We are a small builder of special machines, working to order. Makers of power-steering columns ask us for an enclosed, floor-standing press-fit assembly machine, loaded by hand; we expect to build 4 a year.

1. For each column it presses a jacket 58 mm down over the column tube, presses the top bearing 20 mm into the jacket and snaps a circlip onto the shaft. The jacket takes 21 kN, peak 30 kN; the bearing takes 14 kN, peak 20 kN. Both forces are recorded.
2. The column stands upright on a stub 45 mm in diameter and 20 mm long, and is 518 mm tall when finished. Tube 44 mm; bearing 35 x 15 x 11 mm; shaft 15 mm; circlip 1 mm thick.
3. One column every 30 s. The operator's hands are inside for up to 20 s of that.
4. One filling of circlips lasts 16 hours.
5. It must detect an unpressed bearing and a missing, double or unseated circlip.
6. Customers' columns differ. Holders and press tools must change with hand tools. A holder carries 8 kg, and each press up to 30 kg of tooling.
7. The stub rests 900 to 1,100 mm above the floor, no more than 300 mm behind the front face.
8. Floor space is 2.3 x 2.3 m with doors shut, everything included. Height is at most 3.25 m and mass at most 2,700 kg.
9. A fork truck moves it, with tines 125 x 50 mm set up to 950 mm between centres. It is rolled the last metres over a hard floor.
10. Supply is 400 V three-phase, 32 A, and air at 6 bar. The hall is dry, 10 to 35 °C.
11. Nobody may reach moving parts from any side or from below: ISO 13857 for reach, ISO 13855 for stopping distances.

# The design

**Three operations in ten seconds**

The operator uses 20 of the 30 s, and nothing may move near the hands meanwhile. That leaves 10 s for everything else. At 150 mm/s free and 30 mm/s pressing:

- Jacket: 137/150 + 58/30 + 195/150 = 4.1 s.
- Bearing: 175/150 + 20/30 + 195/150 = 3.1 s.
- Circlip and check, with lift, slide, head and probe each going out and back in turn: 2 x (320/300 + 150/200 + 47/150 + 98/150) = 5.6 s.

Done in turn these take 12.8 s, so they must run side by side on three columns, with a fourth place for loading.

| Choice | Taken | Alternative | Why it loses |
|---|---|---|---|
| Transfer | four-stop dial | shuttle with one column | 20 + 12.8 = 32.8 s before any travel |
| Thrust | servo ball-screw presses | air cylinders | 30 kN at 6 bar asks a 252 mm bore, and gives no controlled depth |
| Support | fixed anvils under the dial | dial carries the thrust | a 400 mm wide strip, 350 mm long and 25 mm thick, would sink 12 mm |
| Bed and crown | 50 mm aluminium | steel of equal stiffness, 34.5 mm | adds about 0.6 t, giving 3.0 t |
| Circlips | eight magazines | one stack | 1,920 mm tall; 826 mm is free under the track |
| Front guard | light curtain, with two-hand control and a power screen for the dial | curtain far enough out for a 0.3 s stop | 500 mm instead of 112 makes the machine 2.5 m deep |

**The dial and its anvils**

The stations lie at a radius of 475 mm, which puts the loading nest 250 mm behind the front face. The stub rests at 1,000 mm. A cam indexer turns the dial 90° in 1.5 s and locks it in dwell.

Hardened pads under the nests pass 0.15 mm above the two anvils. About 0.4 kN bends the dial down onto them; the rest of the thrust goes straight into the bed. Peel shims set the gap at each nest.

A central spigot locates the dial. One dowel in a radial slot sets its angle, because two round dowels would fight the spigot.

**Loading loose parts once**

The operator sets a collar on the jacket's mouth with the loose bearing inside. Press 1 pushes on the collar, round the bearing. Press 2 pushes the bearing through it. No second loading point is needed. The first punch has a 64 mm funnel for the 52 mm collar, so it catches it from 6 mm off centre.

A jacket that was not pressed stands at 1,561 mm and would strike the circlip track at 1,521 mm. The dial then goes one station back and returns it to the operator.

**Keeping 30 kN in a closed loop**

Thrust runs from the ram through ball screw, bearings, load cell, belt housing, barrel and crown into a steel press frame, and back through bed and anvil. The welded base carries none of it.

- Press frame, 70 x 240 mm: 30 kN x 160 mm = 4.8 kNm. With direct tension that is 29 MPa through the rail screws.
- Its three M16 screws at each end, if the frame takes the whole moment: 30 kN x 195/35/3 = 56 kN each. Bare heads would press 264 MPa into the bed, about the yield point of its aluminium. A 10 mm steel strap under the bed spreads each screw's pull over 1,200 mm², which makes 47 MPa. Full tightening of a class 12.9 screw adds about 139 kN, at most 163 MPa in all; the plate yields at 240 MPa or more.
- Belt housing on barrel: four M8 take 7.5 kN each, 205 MPa.
- Press 1 stands on an overhung riser. Its inner M16 screws take about 28 kN each. A 49 mm collar on the crown encloses the ram under the riser; one of 15 mm would leave 35 mm of its path open.
- Push rod at its 10 mm cross hole: 30,000/965 = 31 MPa.

Bed and crown should part by about 0.35 mm at 30 kN. The work is seated 5 mm before the stroke ends, which covers this. The tool carriage runs on its own rails and is coupled to the ram with 1 mm of sideways float.

**What each axis needs**

The press ratio is 7 x 42/30 = 9.8, with a 10 mm lead and 85 % efficiency. Free travel needs 8,820 rpm of the motor's 9,000.

| Axis | Needs | Has |
|---|---|---|
| Press 1 | 4.0 Nm at 21 kN, 5.7 at 30 kN | 4.5 Nm at 40 % duty, 9 peak |
| Press 2 | 2.7 Nm at 14 kN, 3.8 at 20 kN | the same |
| Dial | 30 kg m² x 3.86 rad/s² = 116 Nm | 300 Nm |
| Magazine carousel | 0.025 kg m² x 16 rad/s² = 0.4 Nm | 12 Nm |
| Stack lift | 3 N for a full stack, rod and pusher | 120 N |
| Circlip head, check probe | to be measured | 290 N each |
| Circlip slide | to be measured | 180 N |

The press gearbox gives 5.7 x 7 = 40 Nm of its 45. On the 30-tooth pulley, 23.9 mm in radius, the 40 mm belt then pulls 1.7 kN, which its maker must confirm. The screw is rated at 52 kN and the load cell at 40 kN. The nest clamps hold with 300 N and carry no press thrust.

**Circlips by the millimetre**

Eight tubes of 270 hold 2,160 circlips; 16 hours use 1,920. Seven tubes would hold 1,890. A cylinder lifts the stack against a cover, a 0.6 mm blade strips the top circlip, and a sleeve pushes it over the shaft's cone.

The tubes pass 0.5 mm under the track. That gap must stay between zero and one circlip's thickness, so the plates below are faced and the tubes ground to length.

The head's travel shows the result: 47 ± 0.3 mm is good, 48 means no circlip, and 46 or less a double or unseated one. A stylus on the bearing's outer ring gives 2 mm on a good part and 22 mm on an unpressed one.

**Making four a year**

Four machines don't pay for patterns or dies. Bar, tube and plate are sawn or cut, and drilled in jigs.

| Pieces | Material | Process |
|---|---|---|
| Base | S235 tube 70 x 70 x 4, plate | sawn, laser-cut, welded; bed pads faced afterwards |
| Bed, crown | 6061-T6 | plasma-cut, drilled and reamed in one jig; bed's dowel slot milled, its edges ground |
| Columns, anvil posts | C45 bar, 80 mm | sawn, ends ground, tapped |
| Press frames | S235 bar | sawn; ends and rail seat ground |
| Frame straps | C45 flat bar | sawn, drilled |
| Dial | 6061-T6 | plasma-cut; bore and dowel slot milled in one set-up |
| Nest plates, forks | 6061-T6 | laser-cut, jig-drilled; pilots in the nest plates milled |
| Pedestals, bearing collars | 42CrMo4 | turned |
| Punches, strike pads, sleeve | O1 | turned, hardened, ground |
| Barrels; rams | C45; 42CrMo4 | turned, keyways and flats milled; rams also ground and chromed |
| Belt housings | 6061-T6 | milled |
| Circlip track | 450 HB wear steel | laser-cut, bored, reamed |
| Guard | 6063-T6 profile, 5052 sheet | sawn; laser-cut |
| Cabinet | DC01 and S235 sheet | laser-cut, folded, welded |

Indexer, ball screws, motors, cylinders, rail guides and controls are bought, except the board that switches the press brakes.

**Leads to a turning table**

Press cables leave the rear cabinet, rise in a closed duct and cross the roof. Air and signals reach the dial through a rotary feed-through and a hollow mast. Field leads pass the bed in two 150 x 20 mm slots. ISO 13857 asks 120 mm behind such a slot, and the dial is 343 mm away. A screwed cover and a strip on the bed close the gearmotor's well, but for gaps of up to 16 mm round the gearmotor itself. These ask 120 mm, and the pads under the dial pass 177 mm above the cover. Without the strip a gap of 34 mm would ask 850 mm.

Between crown and guard 80 mm would stay open along the left and right sides, and up to 170 mm at the corners. The carriage of press 1 is about 0.3 m from there, where ISO 13857 asks 850 mm behind an 80 mm slot. Two 3 mm plates cover these gaps. They are screwed to the crown alone, so its lift under load doesn't pull at the guard. The 10 mm left open at front and rear ask 80 mm, and the nearest ram is 165 mm away.

**Building and servicing**

Base, bed, well strip and indexer come first, then the dressed dial. The press frames follow, because their rails overhang it. Circlip feeder, carriages, crown and presses come next, then guard, crown plates, ledges and cabinet. The gearmotor draws out through its well. Press 1 has a grease dispenser; press 2 is greased by gun.

**Check against the brief**

The power screen and door locks asked for below and the loose stand for changing tools are not drawn yet. All must be in before the machine is released for making.

| Need | Verdict |
|---|---|
| 1 Forces, recording | motor torque met; belt to be confirmed; bed under the frame screws met, at most 163 of 240 MPa; cell error 200 N; each press controller reads its cell, but storing the forces for each column has still to be programmed; frame stretch to be measured |
| 2 Column | met; 3 mm clear under the track |
| 3 30 s | to be timed: 20 + 2 x 0.5 clamping + 1.5 + 5.6 = 28 s, which leaves 2 s for valve delays, run-ups and the front screen |
| 4 16 h | met, 18 h |
| 5 Faults | to be tested with faulty parts |
| 6 Changeover, payload | nest: four M10 and two dowels; punch: one set screw. A plain shank would hang by friction alone, so the screw's tip sits 2.5 mm deep in a groove, and must back out two turns before the tool drops. 30 kg pull with 294 N, 8 MPa across the M8. A loose stand comes with the machine: 515 mm tall and clamped in the nest like a column, it carries the tool while it is changed. A holder's 8 kg, 78 N, bends the dial 0.03 mm of its 0.15 mm gap: met |
| 7 Loading | met: 1,000 mm high, 250 mm in |
| 8 Size, mass | met: 1.99 x 2.10 m with ledges, peg tray and check masters, 2.92 m high; about 2.4 t by its parts, to be weighed |
| 9 Moving | pockets are 150 x 80 mm inside, 880 mm apart: met. Two 1.4 t casters can carry it; push force to be tested |
| 10 Supply, heat | 7.6 kW, about 11 A: met. Air at 6 bar is enough for the stack lift, 3 N of 120; the other cylinders' needs are still to be measured. Cabinet temperature to be tested |
| 11 Safety | missed: the two-hand buttons are too near the dial and guard only their user, and the doors don't lock. Ram of press 1, gaps beside crown and gearmotor, and cable slots met; the other stopping times to be tested |

Weak spots:

- The curtain stops every axis, so the operator waits while the presses work.
- At 2 m/s hand speed, the loading clamp, 270 mm behind the curtain, must stop in 0.13 s. Beyond 500 mm the standard allows 1.6 m/s, so the press carriage, 602 mm behind it, has 0.37 s. The dial also has about 0.13 s after the buttons are released. From its top speed of 1.84 rad/s that asks 30 x 1.84/0.13 = 425 Nm even with no reaction time, above the indexer's 300 Nm. Nor do the buttons guard a second person, whose hand is at the dial 0.06 s after passing the curtain. An interlocked power screen that rolls up must close the front opening before the dial turns, and stay locked until it stands still. The buttons can then stay where they are; the screen's closing time has to be tested. Its guides, its drive and its place in the 112 mm between curtain and dial have still to be worked out.
- The doors have only magnetic catches. The dial's rim is 262 mm behind the side doors, 0.16 s at 1.6 m/s, but the indexer's 300 Nm takes 30 x 1.84/300 = 0.18 s to stop it. All three doors need switches that keep them locked until every axis stands still.
- The centre of mass lies roughly 1 m behind the front ledges, so the truck must be rated at that distance.

design.py (build123d, millimetres) builds the pieces and their assembly, and ends with product, the parts list, where each made piece names the folder of its shop programs. Its other words: bodies: what moves as one, the first standing still; joins: how the copies of a body hold; joints: a tree, each at 0 in the pose drawn; stops: copies that meet at the end of a range; couples: gears, screws, belts and cables; cables: drawn only; order: each copy with the way it comes from, and how far; show: about six seconds of the product at work; yearly: how many are made in a year; spec: the ratings, loads, sizes and flows of such a product; drives: what moves each axis; tools: tool points with their payload; tolerances: datums, sizes and fits that matter, by piece. Part 1 of 6:

FILE: design.py
"""Four-station press-fit and circlip cell for steering columns: a cam-indexed dial under two servo presses and a circlip head."""
import math
from contextlib import contextmanager
from functools import cache, wraps

from build123d import *


def grid(u, v, centre=(0, 0)):
    """The corners of a rectangle of half sizes u and v; a pair if one of them is 0."""
    return [(centre[0] + a, centre[1] + b) for a in sorted({-u, u}) for b in sorted({-v, v})]


def ring(d, count, start=0, centre=(0, 0)):
    """Points evenly spaced on a pitch circle."""
    turns = [math.radians(start + 360 * k / count) for k in range(count)]
    return [(centre[0] + d / 2 * math.cos(t), centre[1] + d / 2 * math.sin(t)) for t in turns]


def seen_from(place, points):
    """Points of a station's plan, in the plan of the machine."""
    return [tuple((place * Pos(*p)).position)[:2] for p in points]


def aimed(length, width, start, centre):
    """The corners, anticlockwise, of a rectangle about centre, whose length lies on the line from start."""
    place = Plane(Vector(centre), x_dir=Vector(centre) - Vector(start), z_dir=(0, 0, 1)).location
    return seen_from(place, [(u * length / 2, v * width / 2) for u, v in ((1, 1), (-1, 1), (-1, -1), (1, -1))])


# ---- Threads and screws
PITCH = {3: 0.5, 4: 0.7, 5: 0.8, 6: 1, 8: 1.25, 10: 1.5, 12: 1.75, 16: 2, 20: 2.5}
CLEAR = {3: 3.4, 4: 4.5, 5: 5.5, 6: 6.6, 8: 9, 10: 11, 12: 13.5, 16: 17.5, 20: 22}
HEAD = {3: 5.5, 4: 7, 5: 8.5, 6: 10, 8: 13, 10: 16, 12: 18, 16: 24, 20: 30}
SOCKET = {3: 2.5, 4: 3, 5: 4, 6: 5, 8: 6, 10: 8, 12: 10, 16: 14, 20: 17}
FLUSH_HEAD = 2.24  # times the diameter, ISO 10642
RIVET_NUT = {4: (6, 11, 5), 5: (7, 12, 5), 6: (9, 15, 6), 8: (11, 17, 7)}  # hole, length, and the depth at which the thread begins
WASHER = (16, 8.4, 1.6)  # ISO 7089 M8
SWITCH_L = 78  # an M12 proximity switch with its plug
LEAD_IN, PILOT_PLAY, QUENCH_R, DOWEL_GRIP, SHIM_T = 0.5, 0.04, 0.8, 0.03, 1
REAM_STOCK = 0.3  # what a reamer takes off the diameter
DOWEL_SLOT, DOWEL_SLOT_R = (13, 10.02), 4.5  # H9 across: it holds a 10 m6 dowel sideways and leaves it free lengthways

# ---- Main sizes
WIDTH, DEPTH, TOP = 1750, 1450, 2195
BED_Z, BED_T = 695, 50
CROWN_W, CROWN_D, CROWN_T, CROWN_CORNER = 1500, 1340, 50, 150
BED_UNDER, CROWN_UNDER = BED_Z - BED_T, TOP - CROWN_T
DAYLIGHT = CROWN_UNDER - BED_Z
STATION_R = 475
PRESS_STATIONS = [Rot(0, 0, turn) * Pos(STATION_R, 0) for turn in (0, 90)]
RING_STATION = Pos(-STATION_R, 0) * Rot(0, 0, 25)

# ---- Base
TUBE, TUBE_WALL, TUBE_R = 70, 4, 8
LEG_X, LEG_Y, LEG_Z, LEG_L = (WIDTH - TUBE) / 2, (DEPTH - TUBE) / 2, 135, 486
LOW_Z, HIGH_Z, KNEE_Y = LEG_Z + TUBE / 2, 575, -LEG_Y + 2 * TUBE
LONG_L, SIDE_L, CROSS_L = WIDTH - 2 * TUBE, DEPTH - 4 * TUBE, DEPTH - 2 * TUBE
CROSS_X, CROSS_PAD, CROSS_PAD_Y = 225, (40, 80), 345
SHELF_Z, SHELF_T, REAR_SHEET_Y = LEG_Z + TUBE, 3, CROSS_L / 2 + TUBE_R
REAR_SHEET_HOLES = grid(0, 65, (730, 325))
BAY_H = HIGH_Z - LOW_Z - TUBE
ARM_L, ARM_XS = 305, (125, LEG_X)
FORK, FORK_WALL, FORK_X = (160, 90), 5, 440
FOOT_PLATE, FOOT_PLATE_AT, FOOT_OFFSET = (100, 210, 20), (830, 625), 62  # each caster swivels clear of its raised foot
CASTER_HOLES, CASTER_W, CASTER_AXLE = grid(33, 33), 40, [(-25, -62)]
MID_PLATE = (125, 90, 20)
PAD, PAD_AT, PAD_HOLES = (100, 190, 24), (825, 630), grid(0, 35, (-33, 0))
BED_BOLTS = [p for u, v in PAD_HOLES for p in grid(PAD_AT[0] + u, PAD_AT[1] + v)]
BOX_W, BOX_D, BOX_H, BOX_T, BOX_FRONT_T = 1090, 300, 322, 2, 6
BOX_Y = KNEE_Y - TUBE / 2 + 8 + BOX_D / 2
BOX_HOLES, BOX_WAY, BOX_WAYS = grid(485, 55), (440, 230), grid(273, 0)
BOX_SIDE_HOLES = grid(52, 24, (0, 234))
COVER, COVER_X, COVER_WINDOW = (540, 312, 2), 273, (450, 240)
COVER_SCREWS, COVER_GRIP_X, GRIP_PITCH = grid(250, 136), 168, 100
TERMINAL_HOLES = grid(190, 0)
FLOOR_HOLES = BOX_HOLES + [(x + side, y) for x, y in TERMINAL_HOLES for side in (-COVER_X, COVER_X)]
AIR_PLATE, AIR_AT, AIR_HOLES, AIR_UNIT_HOLES = (215, 325, 6), (-88, 435), grid(80, 0, (0, 140)), grid(30, 0, (0, 72))
AIR_SPARE_HOLES = [(x, -150) for x in (-70, -15, 95)]
AIR_SOCKETS, AIR_SOCKET_Y = grid(13, 0, (-62, 24)), -26
HOLDER_Y, HOLDER_L, HOLDER_W, HOLDER_HOLES, MASTER_OUT, MASTER_PITCH = -520, 300, 135, (0, 120), 94, 168
MASTER_YS, MASTER_SWING = [-16 + k * MASTER_PITCH / 2 for k in (-1, 1)], 70
CUP_D, CUP_H, CUP_FLOOR = 56, 22, 8
GUSSET, GUSSET_HOLES, GUSSET_Z = (60, 100, 20), (14, 36), 655
TRAY, TRAY_HOLE_Y, PEG_YS, PEG = (68, 290, 10), 125, (-96, 67), (40, 50)

# ---- Ledges on the front edge
LEDGE_H, LEDGE_T, LEDGE_DROP = 55, 10, 35
LEDGE_Z = BED_Z + LEDGE_T
FIXTURE_X, FIXTURE_OUT, FIXTURE_LEDGE, FIXTURE_SCREWS = 650, 87, (160, 150), (-55, 55)
FIXTURE_PLATE, FIXTURE_DOWELS, FIXTURE_GRIP_X = (160, 124, 15), grid(50, 0), 70
MANDREL_D, MANDREL_H, MANDREL_PIN = 70, 68, 55
TOMMY_BAR, TOMMY_TURN = (-55, 70), 40  # it sweeps past the ledge's leg, 77 from its axis
SMALL_LEDGE, SMALL_OUT, SMALL_SCREWS = (96, 110), 75, (-30, 30)
START_X, START_POST, START_HOLES = -370, (90, 50, 180), grid(30, 0)
POT_X, POT = -215, (62, 60, 3)
HOOP, HOOP_HOLE, HOOP_ZS, HOOP_SCREWS = (64, 82, 32, 4), 44, (946, 1050), grid(14, 0, (0, 23))
PALM_BOX, TWIN_BOX = (-463, 80), (440, 140)
BOX_EARS = [(x - w / 2 - 10, BED_Z - BED_T / 2 + dz) for x, w in (PALM_BOX, TWIN_BOX) for dz in (-12, 12)]

# ---- Press frames
COLUMN_D, COLUMNS = 80, grid(525, 505)
COLUMN_DOWEL_X = 26
COLUMN_DOWELS = [(x + COLUMN_DOWEL_X, y) for x, y in COLUMNS]
FRAME_T, FRAME_W, FRAME_FACE, RAIL_W, RAIL_SEAT = 70, 240, 125, 23, 0.4  # at 30 kN bed and crown part by 0.35 mm
FRAME_X, THROAT = FRAME_FACE + FRAME_T / 2, FRAME_FACE + RAIL_SEAT
FRAME_BOLTS, FRAME_DOWELS, FRAME_STRAP = [(FRAME_X, y) for y in (-40, 0, 40)], grid(0, 90, (FRAME_X, 0)), (36, 120, 10)
ANVIL_D, ANVIL_GAP, STRIKE = 80, 0.15, (70, 14)
RAIL_Y, RAIL_Z, RAIL_L, RAIL_PITCH, GUIDE_H = 70, 1590, 360, 60, 36  # size 25 profile rail
RAIL_HOLES = [RAIL_PITCH * (k + 0.5) for k in range(RAIL_L // RAIL_PITCH)]
RAIL_SEAT_ZS = (RAIL_Z - BED_Z - 10, RAIL_Z + RAIL_L - BED_Z + 10)
RAIL_PINS = [(RAIL_Y + RAIL_W / 2 + 3, RAIL_Z + z) for z in (RAIL_HOLES[0], RAIL_L / 2, RAIL_HOLES[-1])]
CARRIAGE_Z, CARRIAGE, RUNNER, RUNNER_SEAT, RUNNER_HOLES = 1800, (200, 120, 22), (48, 104), 2, grid(17.5, 25)
RUNNER_ROOM = 0.5  # each block lies against one wall of its pocket, on the side of the rail's pins
TOOL_NOSE, TOOL_W, TOOL_H, TOOL_BOLTS, TOOL_DOWELS = 45, 84, 60, grid(20, 16, (0, 30)), grid(31, 0, (0, 30))
TOOL_BACK = THROAT - GUIDE_H + RUNNER_SEAT - CARRIAGE[2]
HOME_SWITCH, HOME_SWITCH_Y = (TOOL_BACK + CARRIAGE[2] / 2, 1905), -CARRIAGE[0] / 2 - 2
SWITCH_BRACKET, SWITCH_BRACKET_HOLES = (120, 32, 10), grid(15, 0, (FRAME_X, HOME_SWITCH[1]))
ROD_D, ROD_COLLAR, ROD_STUD = 42, (54, 10), (24, 2, 30)
COUPLING_D, COUPLING_H, COUPLING_HOLES = 82, 20, ring(69, 4, 45)
PUNCH_D, SHANK, SHANK_GROOVE = 45, (20, 30), (15, 9)
PUNCH_BORE_L, FUNNEL_D, FUNNEL_L = 30, 64, 14
RISER_X, RISER_W, RISER_T, SPACER_X, SPACER_T = (-70, 145), 130, 55, 55, 50
RISER_BOLTS, RISER_DOWELS = grid(27, 30, (99, 0)), grid(27, 0, (99, 0))
CHEEK, CHEEK_T = [(90, 0), (170, 0), (170, 100), (145, 100), (90, 40)], 20
CHEEK_SCREWS, POST_SCREWS = [(102, 20), (134, 66)], grid(0, 12, (156, 76))
CABLE_POST, CABLE_POST_AT, POST_KNOB_Z = (80, 40, 265), (128, 50), 245
COLLAR, COLLAR_SEAT, COLLAR_HOLES = (104, 62, SPACER_T - 1), 30, ring(84, 2, 90)
SEAT, SEAT_DOWELS = (140, 140, 10), [(-57, -57), (57, 57)]
PRESS_PLACES = [Pos(STATION_R, 0, TOP + SPACER_T + RISER_T) * Rot(0, 0, 45), Pos(0, STATION_R, TOP + SEAT[2]) * Rot(0, 0, -90)]
OILER_X = 192
OILER_AT = seen_from(PRESS_PLACES[0], [(OILER_X, 0)])
SADDLES, SADDLE_HOLES = [Pos(x, y, TOP) * Rot(0, 0, 30) for x, y in ((472, 385), (540, 395))], grid(24, 0)
SPARE_PORTS = [(-385, 190), (-340, 235)]
DUCT, DUCT_AT, DUCT_FOOT, DUCT_HOLES = (160, 60, 2), (340, 612), (210, 76, 8), grid(94, 0)
TRUNK_Z, TRUNK_WAY, DUCT_PORT, DUCT_PORT_Z, MOTOR_PORT_Z = 400, (152, 52), 24, 1905, 740
DUCT_WAY = (150, 64)
BED_WAY, BED_WAY_R, BED_WAYS = (150, 20), 8, grid(680, 0, (0, -580))  # cable slots to ISO 13857: no hand passes from the open base to the dial

# ---- Servo press, from the underside of its flange
PRESS_HOME = 195  # the work is seated here; the rest of the stroke takes up the anvil gap, the frame's stretch and the part's tolerance
STROKE, SCREW_LEAD, GEARBOX_RATIO, BELT_PITCH, TEETH, MOTOR_X = 200, 10, 7, 5, (42, 30), 82
SPIGOT_D, SPIGOT_L, FLANGE_D, FLANGE_T, FLANGE_HOLES = 80, 20, 126, 20, ring(110, 8, 22.5)
BARREL_D, WAIST_D, FLATS, WAIST, BARREL_L = 94, 88, 84, (80, 345), 495
BARREL_BORE, BUSH_D, BUSH_TOP, BUSH_L, WIPER = 64, 65, 88, 20, (68, 7)
THRUST_BORE, THRUST_D, THRUST_W, THRUST_Z = 40, 68, 15, 410  # 7008 bearings
SPRING_H, SPRING_SEAT, CELL_BORE = 6, (52, 14), 61
SHOULDER_Z = THRUST_Z - SPRING_H - SPRING_SEAT[1]
HEAD_BOLTS = ring(81, 4, 45)
RAM_D, RAM_TIP, RAM_TOP, RAM_BORE, RAM_FLOOR, NUT_THREAD = 60, -45, 296, 46, 52, (52, 1.5, 18)
RAM_PLAY, NUT_L, NUT_NOSE, BUFFER_T, STOP_WASHER = 0.06, 84, 15, 4, (45, 10)
SCREW_END, ROD_LOCK_Z, NUT_LOCK_Z, GREASE_Z = RAM_TOP - NUT_NOSE - STROKE - BUFFER_T, RAM_TIP + 12, RAM_TOP - 7, SHOULDER_Z + SPRING_SEAT[1] / 2
KEY_W, KEY_L, KEY_Z, KEY_DEPTH, KEY_PLATE, KEY_SCREWS = 8, 32, 50, 4, (20, 56, 5), grid(0, 22)
HOUSING, HOUSING_X, HOUSING_FLOOR, HOUSING_WALL, HOUSING_CORNER, LID_T = (215, 94, 120), 60.5, 32, 8, 6, 5
HOUSING_R, CAVITY_R, LID_PLUG, LID_SCREW_XS = 24, 16, 12, (20, 67, 114)
GEARBOX_PILOT, GEARBOX_HOLES, MOTOR_HOLES = 40, ring(52, 4, 45), ring(75, 4, 45)
MOTOR_PLATE, MOTOR_PLATE_SCREWS, BELT_TAKE_UP, BELT_JACK = (67, 94, 10), grid(22, 40.5), 2, (-14, 20)
GEARBOX_L, MOTOR_PLUGS, MOTOR_PLUG_Z = 100, grid(0, 14, (45, 0)), -105
PULLEY_Z, PULLEY_W, BELT_W, PLUG_X, CELL_LEAD_X = 545, 46, 40, 148, 31.5

# ---- Dial
DIAL_D, DIAL_T, DIAL_Z = 1180, 25, 915
DIAL_UNDER = DIAL_Z - DIAL_T
INDEXER_BOLTS, INDEXER_DOWELS = [(-180, 180), (180, 180), (-150, -285), (150, -285)], [(-140, 190), (110, -285)]
BED_SLOT, BED_SLOT_DEPTH = aimed(*DOWEL_SLOT, *INDEXER_DOWELS), 23  # the first dowel places the indexer, and the second clocks it in this slot
CAM_Y, CAM_Z, CAM_RATIO, WORM_RATIO, WORM_X, WORM_Z = -180, 80, 3, 50, -317, 17
WORM_FLANGE, WORM_BOLTS, TABLE_MOTOR_Y, TABLE_MOTOR_PCD = (200, 110), grid(86, 22, (CAM_Y, CAM_Z + 35)), CAM_Y + 115, 100  # IEC 80 B14
TABLE_MOTOR_SPIGOT, WORM_NECK_T = (80, 3), 10
MOTOR_WELL = [(-232, -260), (-232, 300), (-402, 300), (-402, -50), (-545, -50), (-545, -260)]  # the motor draws off 55 backward, then the worm case 165 to the left
WELL_COVER = [(-567, -282), (-381, -282), (-381, -105), (-362, -105), (-362, -82), (-381, -82), (-381, -30), (-400, -30), (-400, 250), (-210, 250), (-210, 322), (-567, 322)]
WELL_COVER_HOLES = [(-555, -272), (-395, -272), (-420, -38), (-222, 312), (-555, 312)]
WELL_STRIP = [(-250, -275), (-212, -275), (-212, -28), (-250, -28), (-250, -82), (-270, -82), (-270, -105), (-250, -105)]
WELL_STRIP_HOLES = [(-221, y) for y in (-262, -151, -40)]
TURRET_PILOT, TURRET_BOLTS, TURRET_DOWELS = 80, ring(220, 8, 22.5), ring(220, 2)
DIAL_DOWEL = TURRET_DOWELS[:1]  # the spigot centres the dial, and one dowel clocks it in a radial slot
NEST, NEST_BOLTS, NEST_DOWELS, NEST_GRIP_X = (200, 200, 20), grid(82, 82), [(-30, -85), (52, 85)], 86
NEST_Z = DIAL_Z + NEST[2]
NESTS = [Rot(0, 0, 90 * k) * Pos(0, -STATION_R) for k in range(4)]
PEDESTAL_D, PEDESTAL_H, PEDESTAL_FLOOR, PEDESTAL_FOOT, PEDESTAL_PILOT = 76, 85, 46, (100, 14), (30, 4)
HAND_LEAD, STUB_PLAY, STUB_LAND, STUB_RELIEF = 3, 0.2, 2, 2
FORK_REST, FORK_REST_X, FORK_REST_HOLES = (60, 135, 15), -62, (-18, 18)
PART_SENSOR_X, PART_SENSOR_Y, PART_SENSOR_Z = -45, -47, 92
GUIDE_POST, GUIDE_POST_X, GUIDE_SCREW_Y, GUIDE_DOWEL_Y = (20, 70, 340), 122, 25, 10
BRACKET_FORK, BRACKET_FORK_TOP, BRACKET_SLOT, BRACKET_SWITCH_Z = (96, 122, 20), 425, (66.6, 90), 411
STEADY_Z, STEADY_T, STEADY_PLAY = 321.5, 15, 0.3
STEADY_ROOT = GUIDE_POST_X - GUIDE_POST[0] / 2 - BRACKET_FORK[2]
BEARING_COLLAR, COLLAR_PLAY = (52, 12), 0.2
CLAMP_Y, CLAMP_HOLES, CLAMP_LIFT, CLAMP_SPARE, CLAMP_SWING, CLAMP_PULL = 83, grid(30, 0), 10, 3, 90, 300
VALVE_Y, VALVE_HOLES = 250, grid(32, 0)
WALL_R, WALL_H, WALL_T, WALL_SCREWS, WALL_POST = (70, 515), 340, 12, (200, 440, 530), 30
MAST_D, MAST_WALL, MAST_TOP, MAST_FOOT, MAST_HOLES, MAST_PORT = 50, 4, 2035, (120, 14), ring(102, 4), 18
MAST_PORT_ZS, DRIVE_PIN_D, DRIVE_PIN_Z = (60, 1030), 6, MAST_TOP - 15
UNION_D, UNION_L, UNION_FLANGE, UNION_NECK, UNION_HOLES = 70, 115, (100, 10), (46, 80), ring(86, 4, -45)[:3]
UNION_PORT_R, UNION_PORT_ZS = 26, (-144, -127)
DRUM_AT, DRUM_D, DRUM_H, DRUM_WALL, DRUM_RIBS, DRUM_FLANGE, DRUM_LID_T = (40, 35), 166, 145, 5, 11, (220, 10), 6
DRUM_HOLES, DRUM_PORT_Z = ring(200, 4), 72
JUNCTION_AT, JUNCTION_HOLES = (30, 245), grid(0, 52)
CODE_Y, CODE_YS, CODE_STAND, CODE_STAND_HOLES = -380, (-400, -360), (80, 80, 160), (-25, 25)
CODE_FLAGS = [q for k in range(4) for bit, y in enumerate(CODE_YS) if k >> bit & 1 for q in seen_from(Rot(0, 0, 90 * k), [(0, y)])]

# ---- Workpiece, from the end of its stub
STUB, COLUMN_TUBE_D, WORM_AT, WORM_BOSS_D, WORK_FLANGE_Z = (45, 20), 44, (-62, 65), 40, 142
JACKET_Z, JACKET_H, JACKET_NECK_D, WORK_BEARING_D, WORK_BEARING_TOP, WORK_H = 270, 233, 44, 35, 494, 518
WORK_Z = NEST_Z + PEDESTAL_H - STUB[1]

# ---- Circlip station; x runs from the magazine to the shaft
RING_STROKE, HEAD_STROKE, PROBE_STROKE, LIFT_STROKE, GAUGE_TRAVEL = 150, 50, 100, 320, 25
HEAD_HOME, PROBE_HOME = 47, 98  # here the circlip snaps in and the stylus lands, with stroke to spare
STACKS, STACK_R = 8, 72
CAROUSEL_X = -RING_STROKE - STACK_R
STAND, STAND_AT, STAND_Z, STAND_POST_D = (240, 485, 19), (-700, -92.5), 1209, 30  # faced from 20 mm plate
STAND_POSTS = [(-602, -313), (-792, -313), (-792, 128), (-622, 128)]
POST_SPIGOT, POST_SPIGOT_L, POST_SEAT, POST_WASHER = 16, 3, 3.5, (25, 10.5, 4)
CAROUSEL_D, CAROUSEL_T, CAROUSEL_Z, CAROUSEL_HOLES, STEPPER_HOLES = 180, 15, 1225, ring(30, 4, 45), grid(24, 24)
CAROUSEL_HOME, CAROUSEL_SWITCH_Z = ring(104, 1, 202.5), CAROUSEL_Z - 8
MAGAZINE_D, MAGAZINE_WALL, MAGAZINE_L = 22, 1.5, 275.5
MAGAZINE_FOOT, MAGAZINE_FOOT_D = (2, 6), 19.5
STACK_SOCKET, SOCKET_FLOOR, PUSHER = (30, 23, 17), 3, (16.5, 17)
LIFT_FLANGE, LIFT_PILOT, LIFT_HOLES, LIFT_THREAD = (56, 20), 24, grid(0, 21), (22, 38)  # the rod's thread to ISO 6432
LIFT_Z = STAND_Z - STAND[2] - LIFT_FLANGE[1]
TRACK_Z, TRACK_T, TRACK_POST_D, TRACK_POSTS = 1521, 8, 25, grid(30, 0, (-135, 145))
TRACK = [(-180, -36), (30, -36), (100, 50), (100, 130), (-80, 162), (-180, 162)]
RING_HOLE, BLADE_T, BLADE_ROOM, STYLUS_X = 19, 0.6, 1.2, 15  # for round-backed circlips AV 15 x 1
RING_BUSH, SLEEVE_NOSE = (23, 18, 6), (17.5, 40)
BLADE = [(-25, -14), (25, -14), (55, 55), (55, 84), (15, 84), (-25, 20)]
DRIVER, DRIVER_AT, DRIVER_SCREWS, BLADE_SCREWS = (40, 18, 30), (35, 75), grid(12, 0, (0, 22)), grid(12, 0)
TRACK_COVER, TRACK_COVER_AT, TRACK_COVER_LAND, TRACK_COVER_HOLES = (165, 54, 6), (-97.5, -9), 20, [(x, -18) for x in (-70, -20, 70)]
RODLESS_AT, RODLESS_HOLES = (-40, 105), grid(130, 13)
HANGER, HANGER_WALL, HANGER_X, HANGER_Z, HANGER_HEAD, HANGER_BOLTS = 100, 8, 7, 1666, (120, 170, 14), grid(35, 68)
HANGER_FLATS, HANGER_SEAT_L, HANGER_DOWELS = 98, 120, grid(0, 68)
SLIDE_T, SLIDE_HOLES, ARM_SCREWS, TOOL_ARM = 44, grid(28, 16, (0, 79)), grid(0, 12), (40, 10)
SLIDE_DOWELS, ARM_DOWELS = grid(28, 0, (0, 79)), grid(13, 0)
HEAD_AT, PROBE_AT = (HANGER_X - (HANGER_FLATS + SLIDE_T) / 2, 0, 1622), (HANGER_X + (HANGER_FLATS + SLIDE_T) / 2, 0, 1672)
END_PLATE_DROP, SLEEVE, GAUGE_X, CRANK_X, SEAT_SWITCH_X = 16, (18, 15.5, 57, 28), 26, 37, -28
SEAT_SWITCH_Z = TRACK_Z + TRACK_T + TRACK_COVER[2] + HEAD_STROKE + 0.4

# ---- Guard
PROFILE, SLOT, LIP, SLOT_ROOM, SLOT_DEPTH, CORE_D = 45, 10.2, 4.5, 20, 12.5, 8.5
HALF = PROFILE / 2
GUARD_LOW, GUARD_HIGH = BED_Z + PROFILE, TOP - PROFILE
WAIST_Z, SILL_Z, LINTEL_Z = (BED_Z + TOP) / 2, 937.5, 1940
FRONT_SPAN, SIDE_SPAN = WIDTH - 2 * PROFILE, DEPTH - 2 * PROFILE
OPENING, DOORWAY, DOOR_GAP, DOOR_SWING = 764, 670, 5, 178
WING, FLANK = (FRONT_SPAN - OPENING) / 2 - PROFILE, (SIDE_SPAN - DOORWAY) / 2 - PROFILE
PANEL_H = WAIST_Z - HALF - GUARD_LOW
SIDE_DOOR = (DOORWAY - 2 * DOOR_GAP, GUARD_HIGH - GUARD_LOW - 2 * DOOR_GAP)
FRONT_DOOR = (WING - 2 * DOOR_GAP, PANEL_H - 2 * DOOR_GAP)
FRONT_ANCHORS, SIDE_ANCHORS = (-630, -480, 480, 630), (-440, -100, 100, 440)
PANEL_T, PANEL_GAP, SCREW_INSET, SCREW_FROM_CORNER, BLOCK_T = 3, 1, 17, 115, 18
SIDE_HINGES, FRONT_HINGES, HINGE_OUT, HINGE_HOLES = (880, 1445, 2010), (885, 1262), 9, grid(0, 15, (HALF + DOOR_GAP / 2, 0))
HANDLE_PITCH, SIDE_HANDLE_Z, FRONT_HANDLE_Z, DOOR_SWITCH_Z = 144, 1464, 1090, 1060
KEEPER_T, SWITCH_EAR, RIGHT_DOOR_SWING = 3, 33, 176
BACKING, BACKING_AT, BACKING_HOLES = (76, 108, 8), (34, -56), grid(28, 44)
HMI, HMI_PROUD, HMI_SCREWS = (WING, 445, 64, 2), 27, (-150, 150)
SCREEN, SCREEN_Y, BUTTON_Y, STOP_X, BUTTON_XS, BUTTON_HOLE = (310, 255), 53, -162, -146, (-74, -24, 26, 88, 152), 22.5
NAMEPLATE, NAMEPLATE_HOLES = (270, 98, 2), grid(70, 0, (20, 26.5))
CURTAIN, CURTAIN_Z, CURTAIN_L, CURTAIN_LUG = (38, 34), SILL_Z + HALF + 1, 970, 4
CURTAIN_SCREWS, TOP_CURTAIN_L, TOP_CURTAIN_X, TOP_CURTAIN_SCREWS = (-285, 285), 300, -68, (-110, 110)
TOP_CURTAIN_Z = CROWN_UNDER - 2 - TOP_CURTAIN_L
SHIELD, SHIELD_X, SHIELD_Z, SHIELD_SCREWS = (80, 25, 880), 380, 940, (200, 780)
READER_Z, READER_HOLES = 1224, grid(14, 0)
LAMP_L = 560
CROWN_PLATE, LIGHT_LEAD = [(845, 695), (540, 695), (725, 510), (725, -510), (540, -695)], (790, -640)  # it leaves the beams' slots and key holes free
CROWN_PLATE_HOLES = [(737, y) for y in (-450, -150, 150, 450)] + [(666, -586), (666, 586)]
CROWN_PLATE_SCREWS = CROWN_PLATE_HOLES + [(-x, y) for x, y in CROWN_PLATE_HOLES]

# ---- Cabinet
CABINET, CABINET_X, CABINET_Z, CABINET_T, CABINET_CAP_T, CABINET_FRAME_T = (800, 400, 1915), 475, 285, 2, 3, 6
SHELL_H, SHELL_D = CABINET[2] - 2 * CABINET_CAP_T, CABINET[1] - CABINET_FRAME_T
CABINET_MID = CABINET_Z + CABINET[2] / 2
CABINET_DOOR, CABINET_DOOR_T, LOCK_X, CABINET_HINGES = (700, 1800), 4, 310, (-700, 0, 700)
CABINET_LOCKS = [(-LOCK_X, z) for z in CABINET_HINGES]  # one opposite each hinge holds the door on its seal
REBATE_W, REBATE_LAP, REBATE_T, SEAL = 30, 10, 4, (9, 3)
CABINET_PIVOT = (CABINET_DOOR[0] + DOOR_GAP) / 2
CABINET_FEET, CABINET_TIES, CABINET_STAYS = (70, 260), (-365, 365), (-250, 250)
GEAR_PLATE, GEAR_PLATE_Z, GEAR_SPACER, GEAR_BOLTS = (650, 1560, 3), 1340, (25, 20), grid(305, 765)
DIN_ZS, DIN_L, DIN_HOLES, WIRE_DUCT_ZS = (600, 300, -640), 600, grid(285, 0), (715, 450, 150, -500)
DRIVE_XS, DRIVE_Z, DRIVE_HOLES = (-230, -110, 10), -100, grid(0, 140)
GEAR_NUTS = [(x, z) for x, _ in DIN_HOLES for z in DIN_ZS + WIRE_DUCT_ZS] + [(x, DRIVE_Z + z) for x in DRIVE_XS for _, z in DRIVE_HOLES]
BOARD, BOARD_AT, BOARD_HOLES, STANDOFF_H = (100, 70, 1.6), (190, -100), grid(45, 30), 10
BRAKE_CHANNELS = (-2, 26)
FAN_HOLE, FAN_ZS, ISOLATOR_Z, SIDE_GEAR_Y, MAINS_AT, EARTH_AT = 125, (-700, 760), 500, 230, (220, 70), (-280, -720)

SHELL_EARTH, DOOR_EARTH, BASE_EARTH, BED_EARTH = (560, 500), (290, -720), (470, 389), (405, 560)
LANE, ROW = 13, 11
TRUNK_CABLES = {10: [(-1, 1), (1, 1)], 9: [(0, 1)], 8: [(-4, -1)], 7: [(-2, 1), (2, 1)], 6: [(-3, -1), (-2, -1), (-1, -1), (3, -1), (4, -1), (5, -1)],
                5: [(-4, 1), (4, 1), (-5, -1), (0, -1), (1, -1)], 4: [(-3, 1), (3, 1), (-5, 0), (5, 0)]}  # for each diameter, the lanes and rows

# ---- Materials and finishes
S235, DC01, C45, CRMO, O1 = "mild steel S235", "steel DC01", "steel C45", "alloy steel 42CrMo4", "tool steel O1"
AL, AL_SHEET, AL_PROFILE, POM = "aluminium 6061-T6", "aluminium 5052-H32", "aluminium 6063-T6", "acetal (POM)"
GREY, MID_GREY, DARK, WHITE = "#b2b2b2 paint", "#747474 paint", "#3c3c3c paint", "#f0f0f0 paint"
ANODISED, STEEL, BLACKENED, BLACK, GREY_PLASTIC = "aluminium", "steel", "blackened steel", "black plastic", "#b2b2b2 plastic"

# ======== Features ========
CENTRE, CUT = [(0, 0)], Mode.SUBTRACT
PIECES, FEATURES, _building = {}, {}, []


def piece(name, **entry):
    """Enters a piece in the parts list, and keeps the table of its holes, pockets and profiles for its drawing."""
    def enter(function):
        @cache
        @wraps(function)
        def make():
            _building.append(FEATURES.setdefault(name, []))
            shape = function()
            threads = [{"male": f["kind"] == "stud", "d": f["d"], "pitch": f["pitch"], "from": spot(f["axis"], p, f["a"]), "to": spot(f["axis"], p, f["b"])}
                       for f in _building.pop() if f["kind"] in ("tap", "stud") for p in f["at"]]
            if threads:
                entry["threads"] = threads
            return shape
        PIECES[name], make.piece = entry, name
        return make
    return enter


def made(name, material, finish, **more):
    return piece(name, folder=name.lower().replace(" ", "_"), material=material, finish=finish, **more)


def bought(name, what, finish, grams, **more):
    return piece(name, bought=what, finish=finish, grams=grams, **more)


def feature(kind, **sizes):
    _building[-1].append({"kind": kind, **sizes})


def spot(axis, p, a):
    """The point at a along an axis; p holds the two other coordinates, in the order x, y, z."""
    return {"x": (a, p[0], p[1]), "y": (p[0], a, p[1]), "z": (p[0], p[1], a)}[axis]


def facing(axis, p, a, way):
    """A place on the face at a, with its z along the axis (way > 0) or against it."""
    return Plane(spot(axis, p, a), x_dir=spot(axis, (1, 0), 0), z_dir=spot(axis, (0, 0), math.copysign(1, way))).location


def slab(x0, x1, y0, y1, z0, z1, mode=Mode.ADD):
    with Locations(((x0 + x1) / 2, (y0 + y1) / 2, (z0 + z1) / 2)):
        Box(abs(x1 - x0), abs(y1 - y0), abs(z1 - z0), mode=mode)


def boss(d, a, b, at=CENTRE, axis="z", mode=Mode.ADD):
    with Locations(*[facing(axis, p, a, b - a) for p in at]):
        Cylinder(d / 2, abs(b - a), align=(Align.CENTER, Align.CENTER, Align.MIN), mode=mode)


def section_plane(axis, a):
    return {"x": Plane.YZ.offset(a), "y": Plane.XZ.offset(-a), "z": Plane.XY.offset(a)}[axis]


def pad(w, h, a, b, at=CENTRE, axis="z", r=0, corner=0, mode=Mode.ADD):
    """Rectangles extruded from a to b, their corners rounded by r or chamfered by corner."""
    with BuildSketch(section_plane(axis, a)) as outline:
        with Locations(*at):
            RectangleRounded(w, h, r) if r else Rectangle(w, h)
        if corner:
            chamfer(outline.vertices(), corner)
    extrude(outline.sketch, b - a, dir=spot(axis, (0, 0), 1), mode=mode)


def prism(corners, a, b, axis="z", r=0, mode=Mode.ADD):
    with BuildSketch(section_plane(axis, a)) as outline:
        with BuildLine():
            Polyline(*corners, close=True)
        make_face()
        if r:
            fillet(outline.vertices(), r)
    extrude(outline.sketch, b - a, dir=spot(axis, (0, 0), 1), mode=mode)


def revolved(profile, mode=Mode.ADD, kind=None):
    """A profile of (diameter, z), closed along the z axis and turned about it."""
    with BuildSketch(Plane.XZ) as outline:
        with BuildLine():
            Polyline((0, profile[0][1]), *[(d / 2, z) for d, z in profile], (0, profile[-1][1]), close=True)
        make_face()
    revolve(outline.sketch, Axis.Z, mode=mode)
    feature(kind or ("inside" if mode == CUT else "outside"), profile=profile)


def turned(z, *steps, edge=LEAD_IN):
    """A stepped shaft from z upward, each step (diameter, up to); every outer corner is chamfered."""
    profile, sizes = [], [0, *[d for d, _ in steps], 0]
    for (d, end), before, after in zip(steps, sizes, sizes[2:]):
        profile += [(d - 2 * edge, z), (d, z + edge)] if d > before + 2 * edge else [(d, z)]
        profile += [(d, end - edge), (d - 2 * edge, end)] if d > after + 2 * edge else [(d, end)]
        z = end
    revolved(profile)


def bored(z, *steps):
    """A stepped bore from its mouth at z, each step (diameter, as far as), with a lead-in."""
    way = math.copysign(LEAD_IN, steps[0][1] - z)
    profile, z = [(steps[0][0] + 2 * LEAD_IN, z)], z + way
    for d, end in steps:
        profile, z = profile + [(d, z), (d, end)], end
    revolved(profile, CUT)


def round_floor(builder, d, z):
    """Rounds the corner at the floor of a bore, against cracks in the quench."""
    fillet([e for e in builder.edges().filter_by(GeomType.CIRCLE) if math.dist((e.radius, e.arc_center.Z), (d / 2, z)) < 0.01], QUENCH_R)


def drilled(d, a, b, at=CENTRE, axis="z"):
    """Through holes, entered at a."""
    boss(d, a, b, at, axis, CUT)
    feature("hole", d=d, a=a, b=b, at=at, axis=axis, through=True, fit=False)


def recessed(d, a, b, at=CENTRE, axis="z"):
    boss(d, a, b, at, axis, CUT)
    feature("hole", d=d, a=a, b=b, at=at, axis=axis, through=False, fit=False)


def seat(d, a, b, at=CENTRE, axis="z", through=True, pointed=False):
    """Reamed or bored holes, H7, with a lead-in at a."""
    boss(d, a, b, at, axis, CUT)
    with Locations(*[facing(axis, p, a, b - a) for p in at]):
        Cone(d / 2 + LEAD_IN, d / 2, LEAD_IN, align=(Align.CENTER, Align.CENTER, Align.MIN), mode=CUT)
    feature("hole", d=d, a=a, b=b, at=at, axis=axis, through=through, fit=True, pointed=pointed, sink=d + 2 * LEAD_IN)


def drill_point(d, a, b, at, axis):
    """The end of a drilled hole: full from a to b, then the drill's cone."""
    boss(d, a, b, at, axis, CUT)
    with Locations(*[facing(axis, p, b, b - a) for p in at]):
        Cone(d / 2, 0, 0.3 * d, align=(Align.CENTER, Align.CENTER, Align.MIN), mode=CUT)


def pin_holes(d, a, b, at, axis="z"):
    """Blind holes for dowels and spigots, reamed from a to b."""
    seat(d, a, b, at, axis, through=False, pointed=True)
    drill_point(round(d - REAM_STOCK, 1), a, b, at, axis)


def counterbored(m, a, b, at=CENTRE, axis="z"):
    """Holes for cap screws, whose heads bear m + 0.5 under the face at a."""
    drilled(CLEAR[m], a, b, at, axis)
    recessed(HEAD[m] + 1.5, a, a + math.copysign(m + 0.5, b - a), at, axis)


def countersunk(m, a, b, at):
    """Holes for flush screws, sunk into the face at a."""
    boss(CLEAR[m], a, b, at, mode=CUT)
    with Locations(*[facing("z", p, a, b - a) for p in at]):
        Cone(FLUSH_HEAD * m / 2, 0, FLUSH_HEAD * m / 2, align=(Align.CENTER, Align.CENTER, Align.MIN), mode=CUT)
    feature("hole", d=CLEAR[m], a=a, b=b, at=at, axis="z", through=True, fit=False, sink=FLUSH_HEAD * m)


def tapped(m, a, b, at=CENTRE, axis="z", through=False, pitch=None):
    """Threads from a to b; under a blind one the core hole runs on for three pitches, to the drill's point."""
    pitch = pitch or PITCH[m]
    boss(m, a, b, at, axis, CUT)
    if not through:
        drill_point(round(m - pitch, 1), b, b + math.copysign(3 * pitch, b - a), at, axis)
    feature("tap", d=m, pitch=pitch, a=a, b=b, at=at, axis=axis, through=through)


def nut_holes(m, a, b, at, axis="z"):
    """Holes for blind rivet nuts, where a wall is too thin to tap."""
    drilled(RIVET_NUT[m][0], a, b, at, axis)


def stud(m, a, b, at=CENTRE, axis="z", pitch=None):
    boss(m, a, b, at, axis)
    feature("stud", d=m, pitch=pitch or PITCH[m], a=a, b=b, at=at, axis=axis)


def pocket(w, h, r, a, b, at=CENTRE, axis="z", through=False):
    pad(w, h, a, b, at, axis, r, mode=CUT)
    feature("pocket", w=w, h=h, r=r, a=a, b=b, at=at, axis=axis, through=through)


def window(corners, r, a, b):
    """A through opening with square, rounded corners, listed anticlockwise."""
    prism(corners, a, b, r=r, mode=CUT)
    feature("window", corners=corners, r=r)


def box_tube(w, h, wall, r, a, b):
    pad(w, h, a, b, r=r)
    pad(w - 2 * wall, h - 2 * wall, a, b, r=max(r - wall, 0), mode=CUT)
    feature("stock", section={"type": "box", "w": w, "h": h, "wall": wall, "r": r}, a=a, b=b)


def round_bar(d, a, b, wall=0):
    boss(d, a, b)
    if wall:
        boss(d - 2 * wall, a, b, mode=CUT)
    feature("stock", section={"type": "tube", "d": d, "wall": wall} if wall else {"type": "round", "d": d}, a=a, b=b)


def flat_bar(w, h, a, b):
    pad(w, h, a, b)
    feature("stock", section={"type": "rect", "w": w, "h": h}, a=a, b=b)


def folded(w, h, depth, t, sides):
    """A sheet of w x h outside, lying on z = 0, with flanges bent up to depth at a radius of t. sides: the angles at which they face."""
    flat = {side: (h if side % 180 else w) / 2 - 2 * t * (side in sides) for side in (0, 90, 180, 270)}
    slab(-flat[180], flat[0], -flat[270], flat[90], 0, t)
    for side in sides:
        start, end = flat[(side + 90) % 360], flat[(side + 270) % 360]
        plane = Plane(Rot(0, 0, side) * Pos(flat[side], start, 2 * t) * Rot(90, 0, 0))
        with BuildSketch(plane) as flange:
            Circle(2 * t)
            Circle(t, mode=CUT)
            Rectangle(2 * t, 2 * t, align=(Align.MIN, Align.MAX), mode=Mode.INTERSECT)
            with Locations((t, 0)):
                Rectangle(t, depth - 2 * t, align=(Align.MIN, Align.MIN))
        extrude(flange.sketch, start + end, dir=plane.z_dir)
    feature("folded", flat=flat, depth=depth, t=t, sides=sides)


def sleeve(outer, inner, length):
    with BuildPart() as p:
        boss(outer, 0, length)
        boss(inner, 0, length, mode=CUT)
    return p.part


# ======== Standard parts ========
@cache
def cap_screw(m, length):
    @piece(f"Screw M{m}x{length}", bought=f"ISO4762 M{m}x{length}")
    def make_cap_screw():
        with BuildPart() as p:
            boss(m, -length, 0)
            boss(HEAD[m], 0, m)
            prism(ring(SOCKET[m] / math.cos(math.pi / 6), 6), 0.45 * m, m, mode=CUT)
        return p.part
    return make_cap_screw


@cache
def button_screw(m, length):
    @piece(f"Button screw M{m}x{length}", bought=f"ISO7380 M{m}x{length}", finish=BLACKENED)
    def make_button_screw():
        head, high = {4: 7.6, 5: 9.5, 6: 10.5, 10: 17.5}[m], 0.55 * m
        with BuildPart() as p:
            revolved([(m, -length), (m, 0), (head, 0), (head, 0.25 * high), (0.45 * head, high)])
            prism(ring(0.68 * m, 6), 0.4 * high, high, mode=CUT)
        return p.part
    return make_button_screw


@cache
def flush_screw(m, length):
    @bought(f"Flush screw M{m}x{length}", f"countersunk socket screw M{m}x{length}, class 10.9", BLACKENED, 140, material="steel")
    def make_flush_screw():
        neck = (1 - FLUSH_HEAD) * m / 2
        with BuildPart() as p:
            revolved([(m, neck), (FLUSH_HEAD * m, 0)])
            stud(m, neck, -length)
            prism(ring(0.72 * m, 6), -0.3 * m, 0, mode=CUT)
        return p.part
    return make_flush_screw


@cache
def hex_bolt(m, length):
    @piece(f"Bolt M{m}x{length}", bought=f"ISO4017 M{m}x{length}")
    def make_hex_bolt():
        with BuildPart() as p:
            boss(m, -length, 0)
            prism(ring(HEAD[m] / math.cos(math.pi / 6), 6), 0, round(0.66 * m, 1))
        return p.part
    return make_hex_bolt


@cache
def set_screw(m, length):
    @piece(f"Set screw M{m}x{length}", bought=f"ISO4026 M{m}x{length}")
    def make_set_screw():
        with BuildPart() as p:
            turned(-length, (m, 0))
            prism(ring(0.58 * m, 6), -0.5 * m, 0, mode=CUT)
        return p.part
    return make_set_screw


@cache
def dowel(d, length):
    @piece(f"Dowel {d}x{length}", bought=f"ISO2338 {d}x{length}")
    def make_dowel():
        with BuildPart() as p:
            turned(0, (d, length), edge=d / 10)
        return p.part
    return make_dowel


def hex_nut(m, flats, height):
    with BuildPart() as p:
        prism(ring(flats / math.cos(math.pi / 6), 6), 0, height)
        boss(m, 0, height, mode=CUT)
    return p.part


@piece("Foot nut", bought="ISO4032 M20")
def make_foot_nut():
    return hex_nut(20, 30, 18)


@piece("Earth nut", bought="ISO4032 M6")
def make_earth_nut():
    return hex_nut(6, 10, 5.2)


@piece("Cabinet washer", bought="ISO7089 M8")
def make_cabinet_washer():
    return sleeve(*WASHER)


@piece("Switch nut", bought="ISO4035 M12x1")
def make_switch_nut():
    return hex_nut(12, 18, 6)


@piece("Small switch nut", bought="ISO4035 M8x1")
def make_small_switch_nut():
    return hex_nut(8, 13, 4)


@cache
def rivet_nut(m):
    hole, length, start = RIVET_NUT[m]

    @bought(f"Rivet nut M{m}", f"knurled blind rivet nut M{m}, flush head", "zinc steel", round(0.006 * (hole ** 2 - m ** 2) * length, 1), material="steel")
    def make_rivet_nut():
        with BuildPart() as p:
            boss(hole, 0, -length)  # its thin head, and the bulge that setting raises behind the wall
            boss(m + 0.6, 0, -start, mode=CUT)
            tapped(m, -start, -length, through=True)
        return p.part
    return make_rivet_nut


def bow_handle():
    with BuildPart() as p:
        with BuildLine(Plane.YZ):
            FilletPolyline((-GRIP_PITCH / 2, 0), (-GRIP_PITCH / 2, 34), (GRIP_PITCH / 2, 34), (GRIP_PITCH / 2, 0), radius=12)
        with BuildSketch():
            with Locations((0, -GRIP_PITCH / 2)):
                Circle(5)
        sweep()
        tapped(5, 0, 14, grid(0, GRIP_PITCH / 2))
    return p.part


@bought("Bow handle", "bow handle 10 mm, 100 centres, tapped M5", BLACKENED, 55, material="steel")
def make_bow_handle():
    return bow_handle()


@bought("Cover handle", "zinc-plated bow handle 10 mm, 100 centres, tapped M5", "zinc steel", 55, material="steel")
def make_cover_handle():
    return bow_handle()


@bought("Proximity switch", "inductive proximity switch M12x1, 4 mm on all metals, 24 V PNP, with M12 plug", STEEL, 30)
def make_proximity_switch():
    with BuildPart() as p:
        stud(12, -60, 0, pitch=1)
        boss(10, -SWITCH_L, -60)
    return p.part


# ======== Base ========
def base_tube(length, holes=(), foot=False):
    """Frame tube about its middle, with holes for M8 rivet nuts in its +x wall. foot: a levelling stud rises into it."""
    with BuildPart() as p:
        box_tube(TUBE, TUBE, TUBE_WALL, TUBE_R, -length / 2, length / 2)
        if holes:
            nut_holes(8, TUBE / 2, TUBE / 2 - TUBE_WALL, [(0, z) for z in holes], "x")
        if foot:
            drilled(24, -TUBE / 2, TUBE_WALL - TUBE / 2, axis="y")
        drilled(5, -TUBE / 2, TUBE_WALL - TUBE / 2, [(0, length / 2 - 40)], "y")  # welding vent
    return p.part


@made("Leg", S235, GREY)
def make_leg():
    return base_tube(LEG_L)


@made("Long rail", S235, GREY)
def make_long_rail():
    return base_tube(LONG_L, foot=True)


@made("Front rail", S235, GREY)
def make_front_rail():
    return base_tube(LONG_L, [-POT_X + s for s in SMALL_SCREWS])


@made("Side rail", S235, GREY)
def make_side_rail():
    return base_tube(SIDE_L)


@made("Air rail", S235, GREY)
def make_air_rail():
    return base_tube(SIDE_L, [AIR_AT[0] + u for u, _ in AIR_HOLES])


@made("Holder rail", S235, GREY)
def make_holder_rail():
    return base_tube(SIDE_L, [-HOLDER_Y - s for s in HOLDER_HOLES])


@made("Cross rail", S235, GREY)
def make_cross_rail():
    return base_tube(CROSS_L)


@made("Rear post", S235, GREY)
def make_rear_post():
    return base_tube(BAY_H)


@made("Cabinet arm", S235, GREY)
def make_cabinet_arm():
    return base_tube(ARM_L, [y - ARM_L / 2 for y in CABINET_FEET])

@made("Fork pocket", S235, GREY)
def make_fork_pocket():
    with BuildPart() as p:
        box_tube(*FORK, FORK_WALL, TUBE_R, -CROSS_L / 2, CROSS_L / 2)
    return p.part


@made("Foot plate", S235, GREY)
def make_foot_plate():
    w, d, t = FOOT_PLATE
    with BuildPart() as p:
        pad(w, d, 0, t, r=4)
        tapped(20, t, 0, [(0, FOOT_OFFSET)], through=True)
        tapped(8, t, 0, [(x, y - FOOT_OFFSET) for x, y in CASTER_HOLES], through=True)
    return p.part


@made("Middle foot plate", S235, GREY)
def make_middle_foot_plate():
    w, d, t = MID_PLATE
    with BuildPart() as p:
        pad(w, d, 0, t, r=4)
        tapped(20, t, 0, through=True)
    return p.part


@made("Bed pad", S235, GREY)
def make_bed_pad():
    w, d, t = PAD
    with BuildPart() as p:
        pad(w, d, 0, t, r=4)
        tapped(12, t, 0, PAD_HOLES, through=True)
    return p.part


@made("Cross pad", S235, GREY)
def make_cross_pad():
    with BuildPart() as p:
        box_tube(*CROSS_PAD, TUBE_WALL, TUBE_R, 0, BED_UNDER - HIGH_Z - TUBE / 2)
    return p.part


@made("Shelf", S235, MID_GREY)
def make_shelf():
    with BuildPart() as p:
        pad(WIDTH - 2 * TUBE_R, SIDE_L - 2 * TUBE_R, 0, SHELF_T)
        slab(TUBE_R - LONG_L / 2, LONG_L / 2 - TUBE_R, 0, CROSS_L / 2 - 1, 0, SHELF_T)
        nut_holes(5, SHELF_T, 0, [(x, BOX_Y + y) for x, y in FLOOR_HOLES])
    return p.part


@made("Rear sheet", S235, GREY)
def make_rear_sheet():
    with BuildPart() as p:
        slab(ARM_XS[0] + TUBE / 2, LONG_L / 2, SHELF_Z, SHELF_Z + BAY_H, 0, SHELF_T)
        pocket(*TRUNK_WAY, 10, SHELF_T, 0, [(DUCT_AT[0], TRUNK_Z)], through=True)
        drilled(CLEAR[8], SHELF_T, 0, REAR_SHEET_HOLES)
    return p.part


@bought("Levelling foot", "levelling foot 110 mm, M20 stud, 20 kN", DARK, 900, material="steel")
def make_levelling_foot():
    with BuildPart() as p:
        revolved([(108, 0), (110, 8), (100, 14), (44, 26), (40, 36), (24, 42)])
        prism(ring(30, 6), 42, 56)
        stud(20, 56, LEG_Z + 20)
    return p.part


CASTER = "heavy swivel caster, 75 x 40 solid steel wheel, 1400 kg"  # two on a diagonal carry the whole cell


@bought("Caster fork", CASTER, "zinc steel", 900)
def make_caster_fork():
    inner, outer = CASTER_W / 2 + 0.5, CASTER_W / 2 + 6
    with BuildPart() as p:
        prism([(-22, -14), (22, -14), (-12, -76), (-40, -70)], -outer, outer, "y", r=6)
        slab(-50, 30, -inner, inner, -80, -22, CUT)
        boss(70, -16, -4)
        pad(86, 86, -4, 0, r=6)
        boss(12, -outer - 1, outer + 1, CASTER_AXLE, "y")
        drilled(CLEAR[8], 0, -4, CASTER_HOLES)
    return p.part


@bought("Caster wheel", CASTER, BLACKENED, 1300)
def make_caster_wheel():
    with BuildPart() as p:
        boss(75, -CASTER_W / 2, CASTER_W / 2, CASTER_AXLE, "y")
        fillet(p.edges().filter_by(GeomType.CIRCLE), 5)
        boss(12, -CASTER_W / 2, CASTER_W / 2, CASTER_AXLE, "y", CUT)
    return p.part


@made("Box shell", DC01, GREY)
def make_box_shell():
    with BuildPart() as p:
        folded(BOX_W, BOX_H, BOX_D, BOX_T, (0, 180))
        drilled(CLEAR[6], BOX_W / 2, BOX_W / 2 - BOX_T, BOX_SIDE_HOLES, "x")
    return p.part


@made("Box lid", DC01, GREY)
def make_box_lid():
    with BuildPart() as p:
        pad(BOX_W, BOX_D, 0, BOX_T)
        pocket(*BOX_WAY, 15, BOX_T, 0, BOX_WAYS, through=True)
    return p.part


@made("Box floor", DC01, GREY)
def make_box_floor():
    with BuildPart() as p:
        pad(BOX_W, BOX_D, 0, BOX_T)
        drilled(CLEAR[5], BOX_T, 0, FLOOR_HOLES)
    return p.part


@made("Box front", S235, GREY)
def make_box_front():
    with BuildPart() as p:
        pad(BOX_W, BOX_H + 2 * BOX_T, 0, BOX_FRONT_T)
        pocket(*COVER_WINDOW, 10, BOX_FRONT_T, 0, grid(COVER_X, 0), through=True)
        tapped(6, BOX_FRONT_T, 0, [(x + side, y) for x, y in COVER_SCREWS for side in (-COVER_X, COVER_X)], through=True)
    return p.part


@made("Box cover", DC01, GREY)
def make_box_cover():
    w, h, t = COVER
    with BuildPart() as p:
        pad(w, h, 0, t, r=3)
        drilled(CLEAR[6], t, 0, COVER_SCREWS)
        drilled(CLEAR[5], t, 0, grid(COVER_GRIP_X, GRIP_PITCH / 2))
    return p.part


@bought("Knurled screw", "knurled thumb screw DIN 653 M6x10", BLACKENED, 22, material="steel")
def make_knurled_screw():
    with BuildPart() as p:
        turned(0, (24, 5))
        stud(6, 0, -10)
    return p.part


@bought("Valve terminal", "valve terminal 24 V 6 W with fieldbus node and separate coil supply, four valves 5/3 with pilot check valves and meter-out flow controls", GREY_PLASTIC, 2600)
def make_valve_terminal():
    with BuildPart() as p:
        pad(400, 110, 0, 8)
        pad(360, 110, 8, 50)
        pad(56, 100, 50, 80, [(60 * k + 30, 0) for k in range(-3, 3)], r=4)
        drilled(CLEAR[5], 8, 0, TERMINAL_HOLES)
    return p.part


@bought("Field station", "fieldbus station 24 V, 8 A each for sensors and actuators, 24 M12 ports for plain, analogue and safe signals", BLACK, 1500)
def make_field_station():
    with BuildPart() as p:
        pad(400, 110, 0, 8)
        pad(360, 100, 8, 50, r=6)
        boss(15, 50, 80, [(28 * k + 14, y) for k in range(-6, 6) for y in (-25, 25)])
        drilled(CLEAR[5], 8, 0, TERMINAL_HOLES)
    return p.part


@made("Air plate", S235, GREY)
def make_air_plate():
    w, h, t = AIR_PLATE
    with BuildPart() as p:
        pad(w, h, 0, t, r=4)
        drilled(CLEAR[8], t, 0, AIR_HOLES + AIR_SPARE_HOLES)
        tapped(6, t, 0, AIR_UNIT_HOLES, through=True)
    return p.part


@bought("Air unit", "air service unit G1/2: shut-off valve, filter regulator, monitored 24 V dump valve with soft start, pressure switch, two gauges", GREY_PLASTIC, 2600)
def make_air_unit():
    with BuildPart() as p:
        slab(-45, 45, 20, 84, 0, 4)
        pad(58, 62, 4, 74, [(x, 25) for x in (-62, 0, 62)], corner=6)
        boss(24, -120, 125, [(35, 40)], "x")
        boss(46, -6, -110, [(0, 40)], "y")
        boss(14, -110, -128, [(0, 40)], "y")
        boss(34, 56, 92, [(0, 44), (-62, 44)], "y")
        boss(20, 74, 84, [(-62, 6), (72, 12)])
        boss(56, 84, 106, [(-68, -10), (72, 0)])
        boss(14, -6, AIR_SOCKET_Y, AIR_SOCKETS, "y")  # keyed M12 plugs of dump valve and pressure switch
        drilled(CLEAR[6], 4, 0, AIR_UNIT_HOLES)
    return p.part


# ======== Ledges and holders ========
def angle_ledge(length, width, screws):
    """Angle along z: its back on x = 0, its top on y = 0."""
    outline = [(0, 0), (0, -LEDGE_H), (LEDGE_T, -LEDGE_H), (LEDGE_T, -LEDGE_T), (width, -LEDGE_T), (width, 0)]
    prism(outline, -length / 2, length / 2)
    feature("stock", section={"type": "polygon", "outline": outline}, a=-length / 2, b=length / 2)
    drilled(CLEAR[8], 0, LEDGE_T, [(-LEDGE_DROP, s) for s in screws], "x")


@made("Fixture ledge", AL_PROFILE, ANODISED)
def make_fixture_ledge():
    with BuildPart() as p:
        angle_ledge(*FIXTURE_LEDGE, FIXTURE_SCREWS)
        drilled(CLEAR[12], 0, -LEDGE_T, [(FIXTURE_OUT, 0)], "y")
        seat(8 - DOWEL_GRIP, 0, -LEDGE_T, [(FIXTURE_OUT, x) for x, _ in FIXTURE_DOWELS], "y")
    return p.part


@made("Small ledge", AL_PROFILE, ANODISED)
def make_small_ledge():
    with BuildPart() as p:
        angle_ledge(*SMALL_LEDGE, SMALL_SCREWS)
        drilled(CLEAR[8], 0, -LEDGE_T, [(SMALL_OUT, x) for x, _ in START_HOLES + CENTRE], "y")
    return p.part


@made("Holder ledge", AL_PROFILE, ANODISED)
def make_holder_ledge():
    with BuildPart() as p:
        angle_ledge(HOLDER_L, HOLDER_W, [-s for s in HOLDER_HOLES])
        tapped(5, 0, -LEDGE_T, [(MASTER_OUT, -y) for y in MASTER_YS], "y", through=True)
    return p.part


@made("Master cup", POM, BLACK)
def make_master_cup():
    with BuildPart() as p:
        turned(0, (CUP_D, CUP_H))
        bored(CUP_H, (STUB[0] + 0.4, CUP_FLOOR), (14, CUP_FLOOR - 4))
        drilled(CLEAR[5], CUP_FLOOR - 4, 0)
    return p.part


@made("Fixture plate", AL, ANODISED)
def make_fixture_plate():
    w, d, t = FIXTURE_PLATE
    with BuildPart() as p:
        pad(w, d, 0, t, corner=3)
        drilled(CLEAR[12], t, 0)
        seat(PEDESTAL_PILOT[0], t, t - PEDESTAL_PILOT[1] - 1, through=False)
        seat(8, 0, t, FIXTURE_DOWELS)
        counterbored(5, 0, t, grid(FIXTURE_GRIP_X, GRIP_PITCH / 2))
    return p.part


@made("Fixture mandrel", C45, "nickel")
def make_fixture_mandrel():
    d, depth = PEDESTAL_PILOT
    with BuildPart() as p:
        turned(-depth, (d - PILOT_PLAY, 0), (MANDREL_D, MANDREL_H), (COLUMN_TUBE_D - 0.2, MANDREL_H + MANDREL_PIN), edge=1)
        tapped(12, -depth, 24)
    return p.part


@bought("Tommy screw", "tommy screw M12x42 with 125 mm bar", BLACKENED, 280, material="steel")
def make_tommy_screw():
    with BuildPart() as p:
        turned(-58, (14, -30), (26, 0), edge=2)
        boss(12, *TOMMY_BAR, [(0, -14)], "x")
        boss(20, TOMMY_BAR[1] - 38, TOMMY_BAR[1], [(0, -14)], "x")
        stud(12, 0, 42)
    return p.part
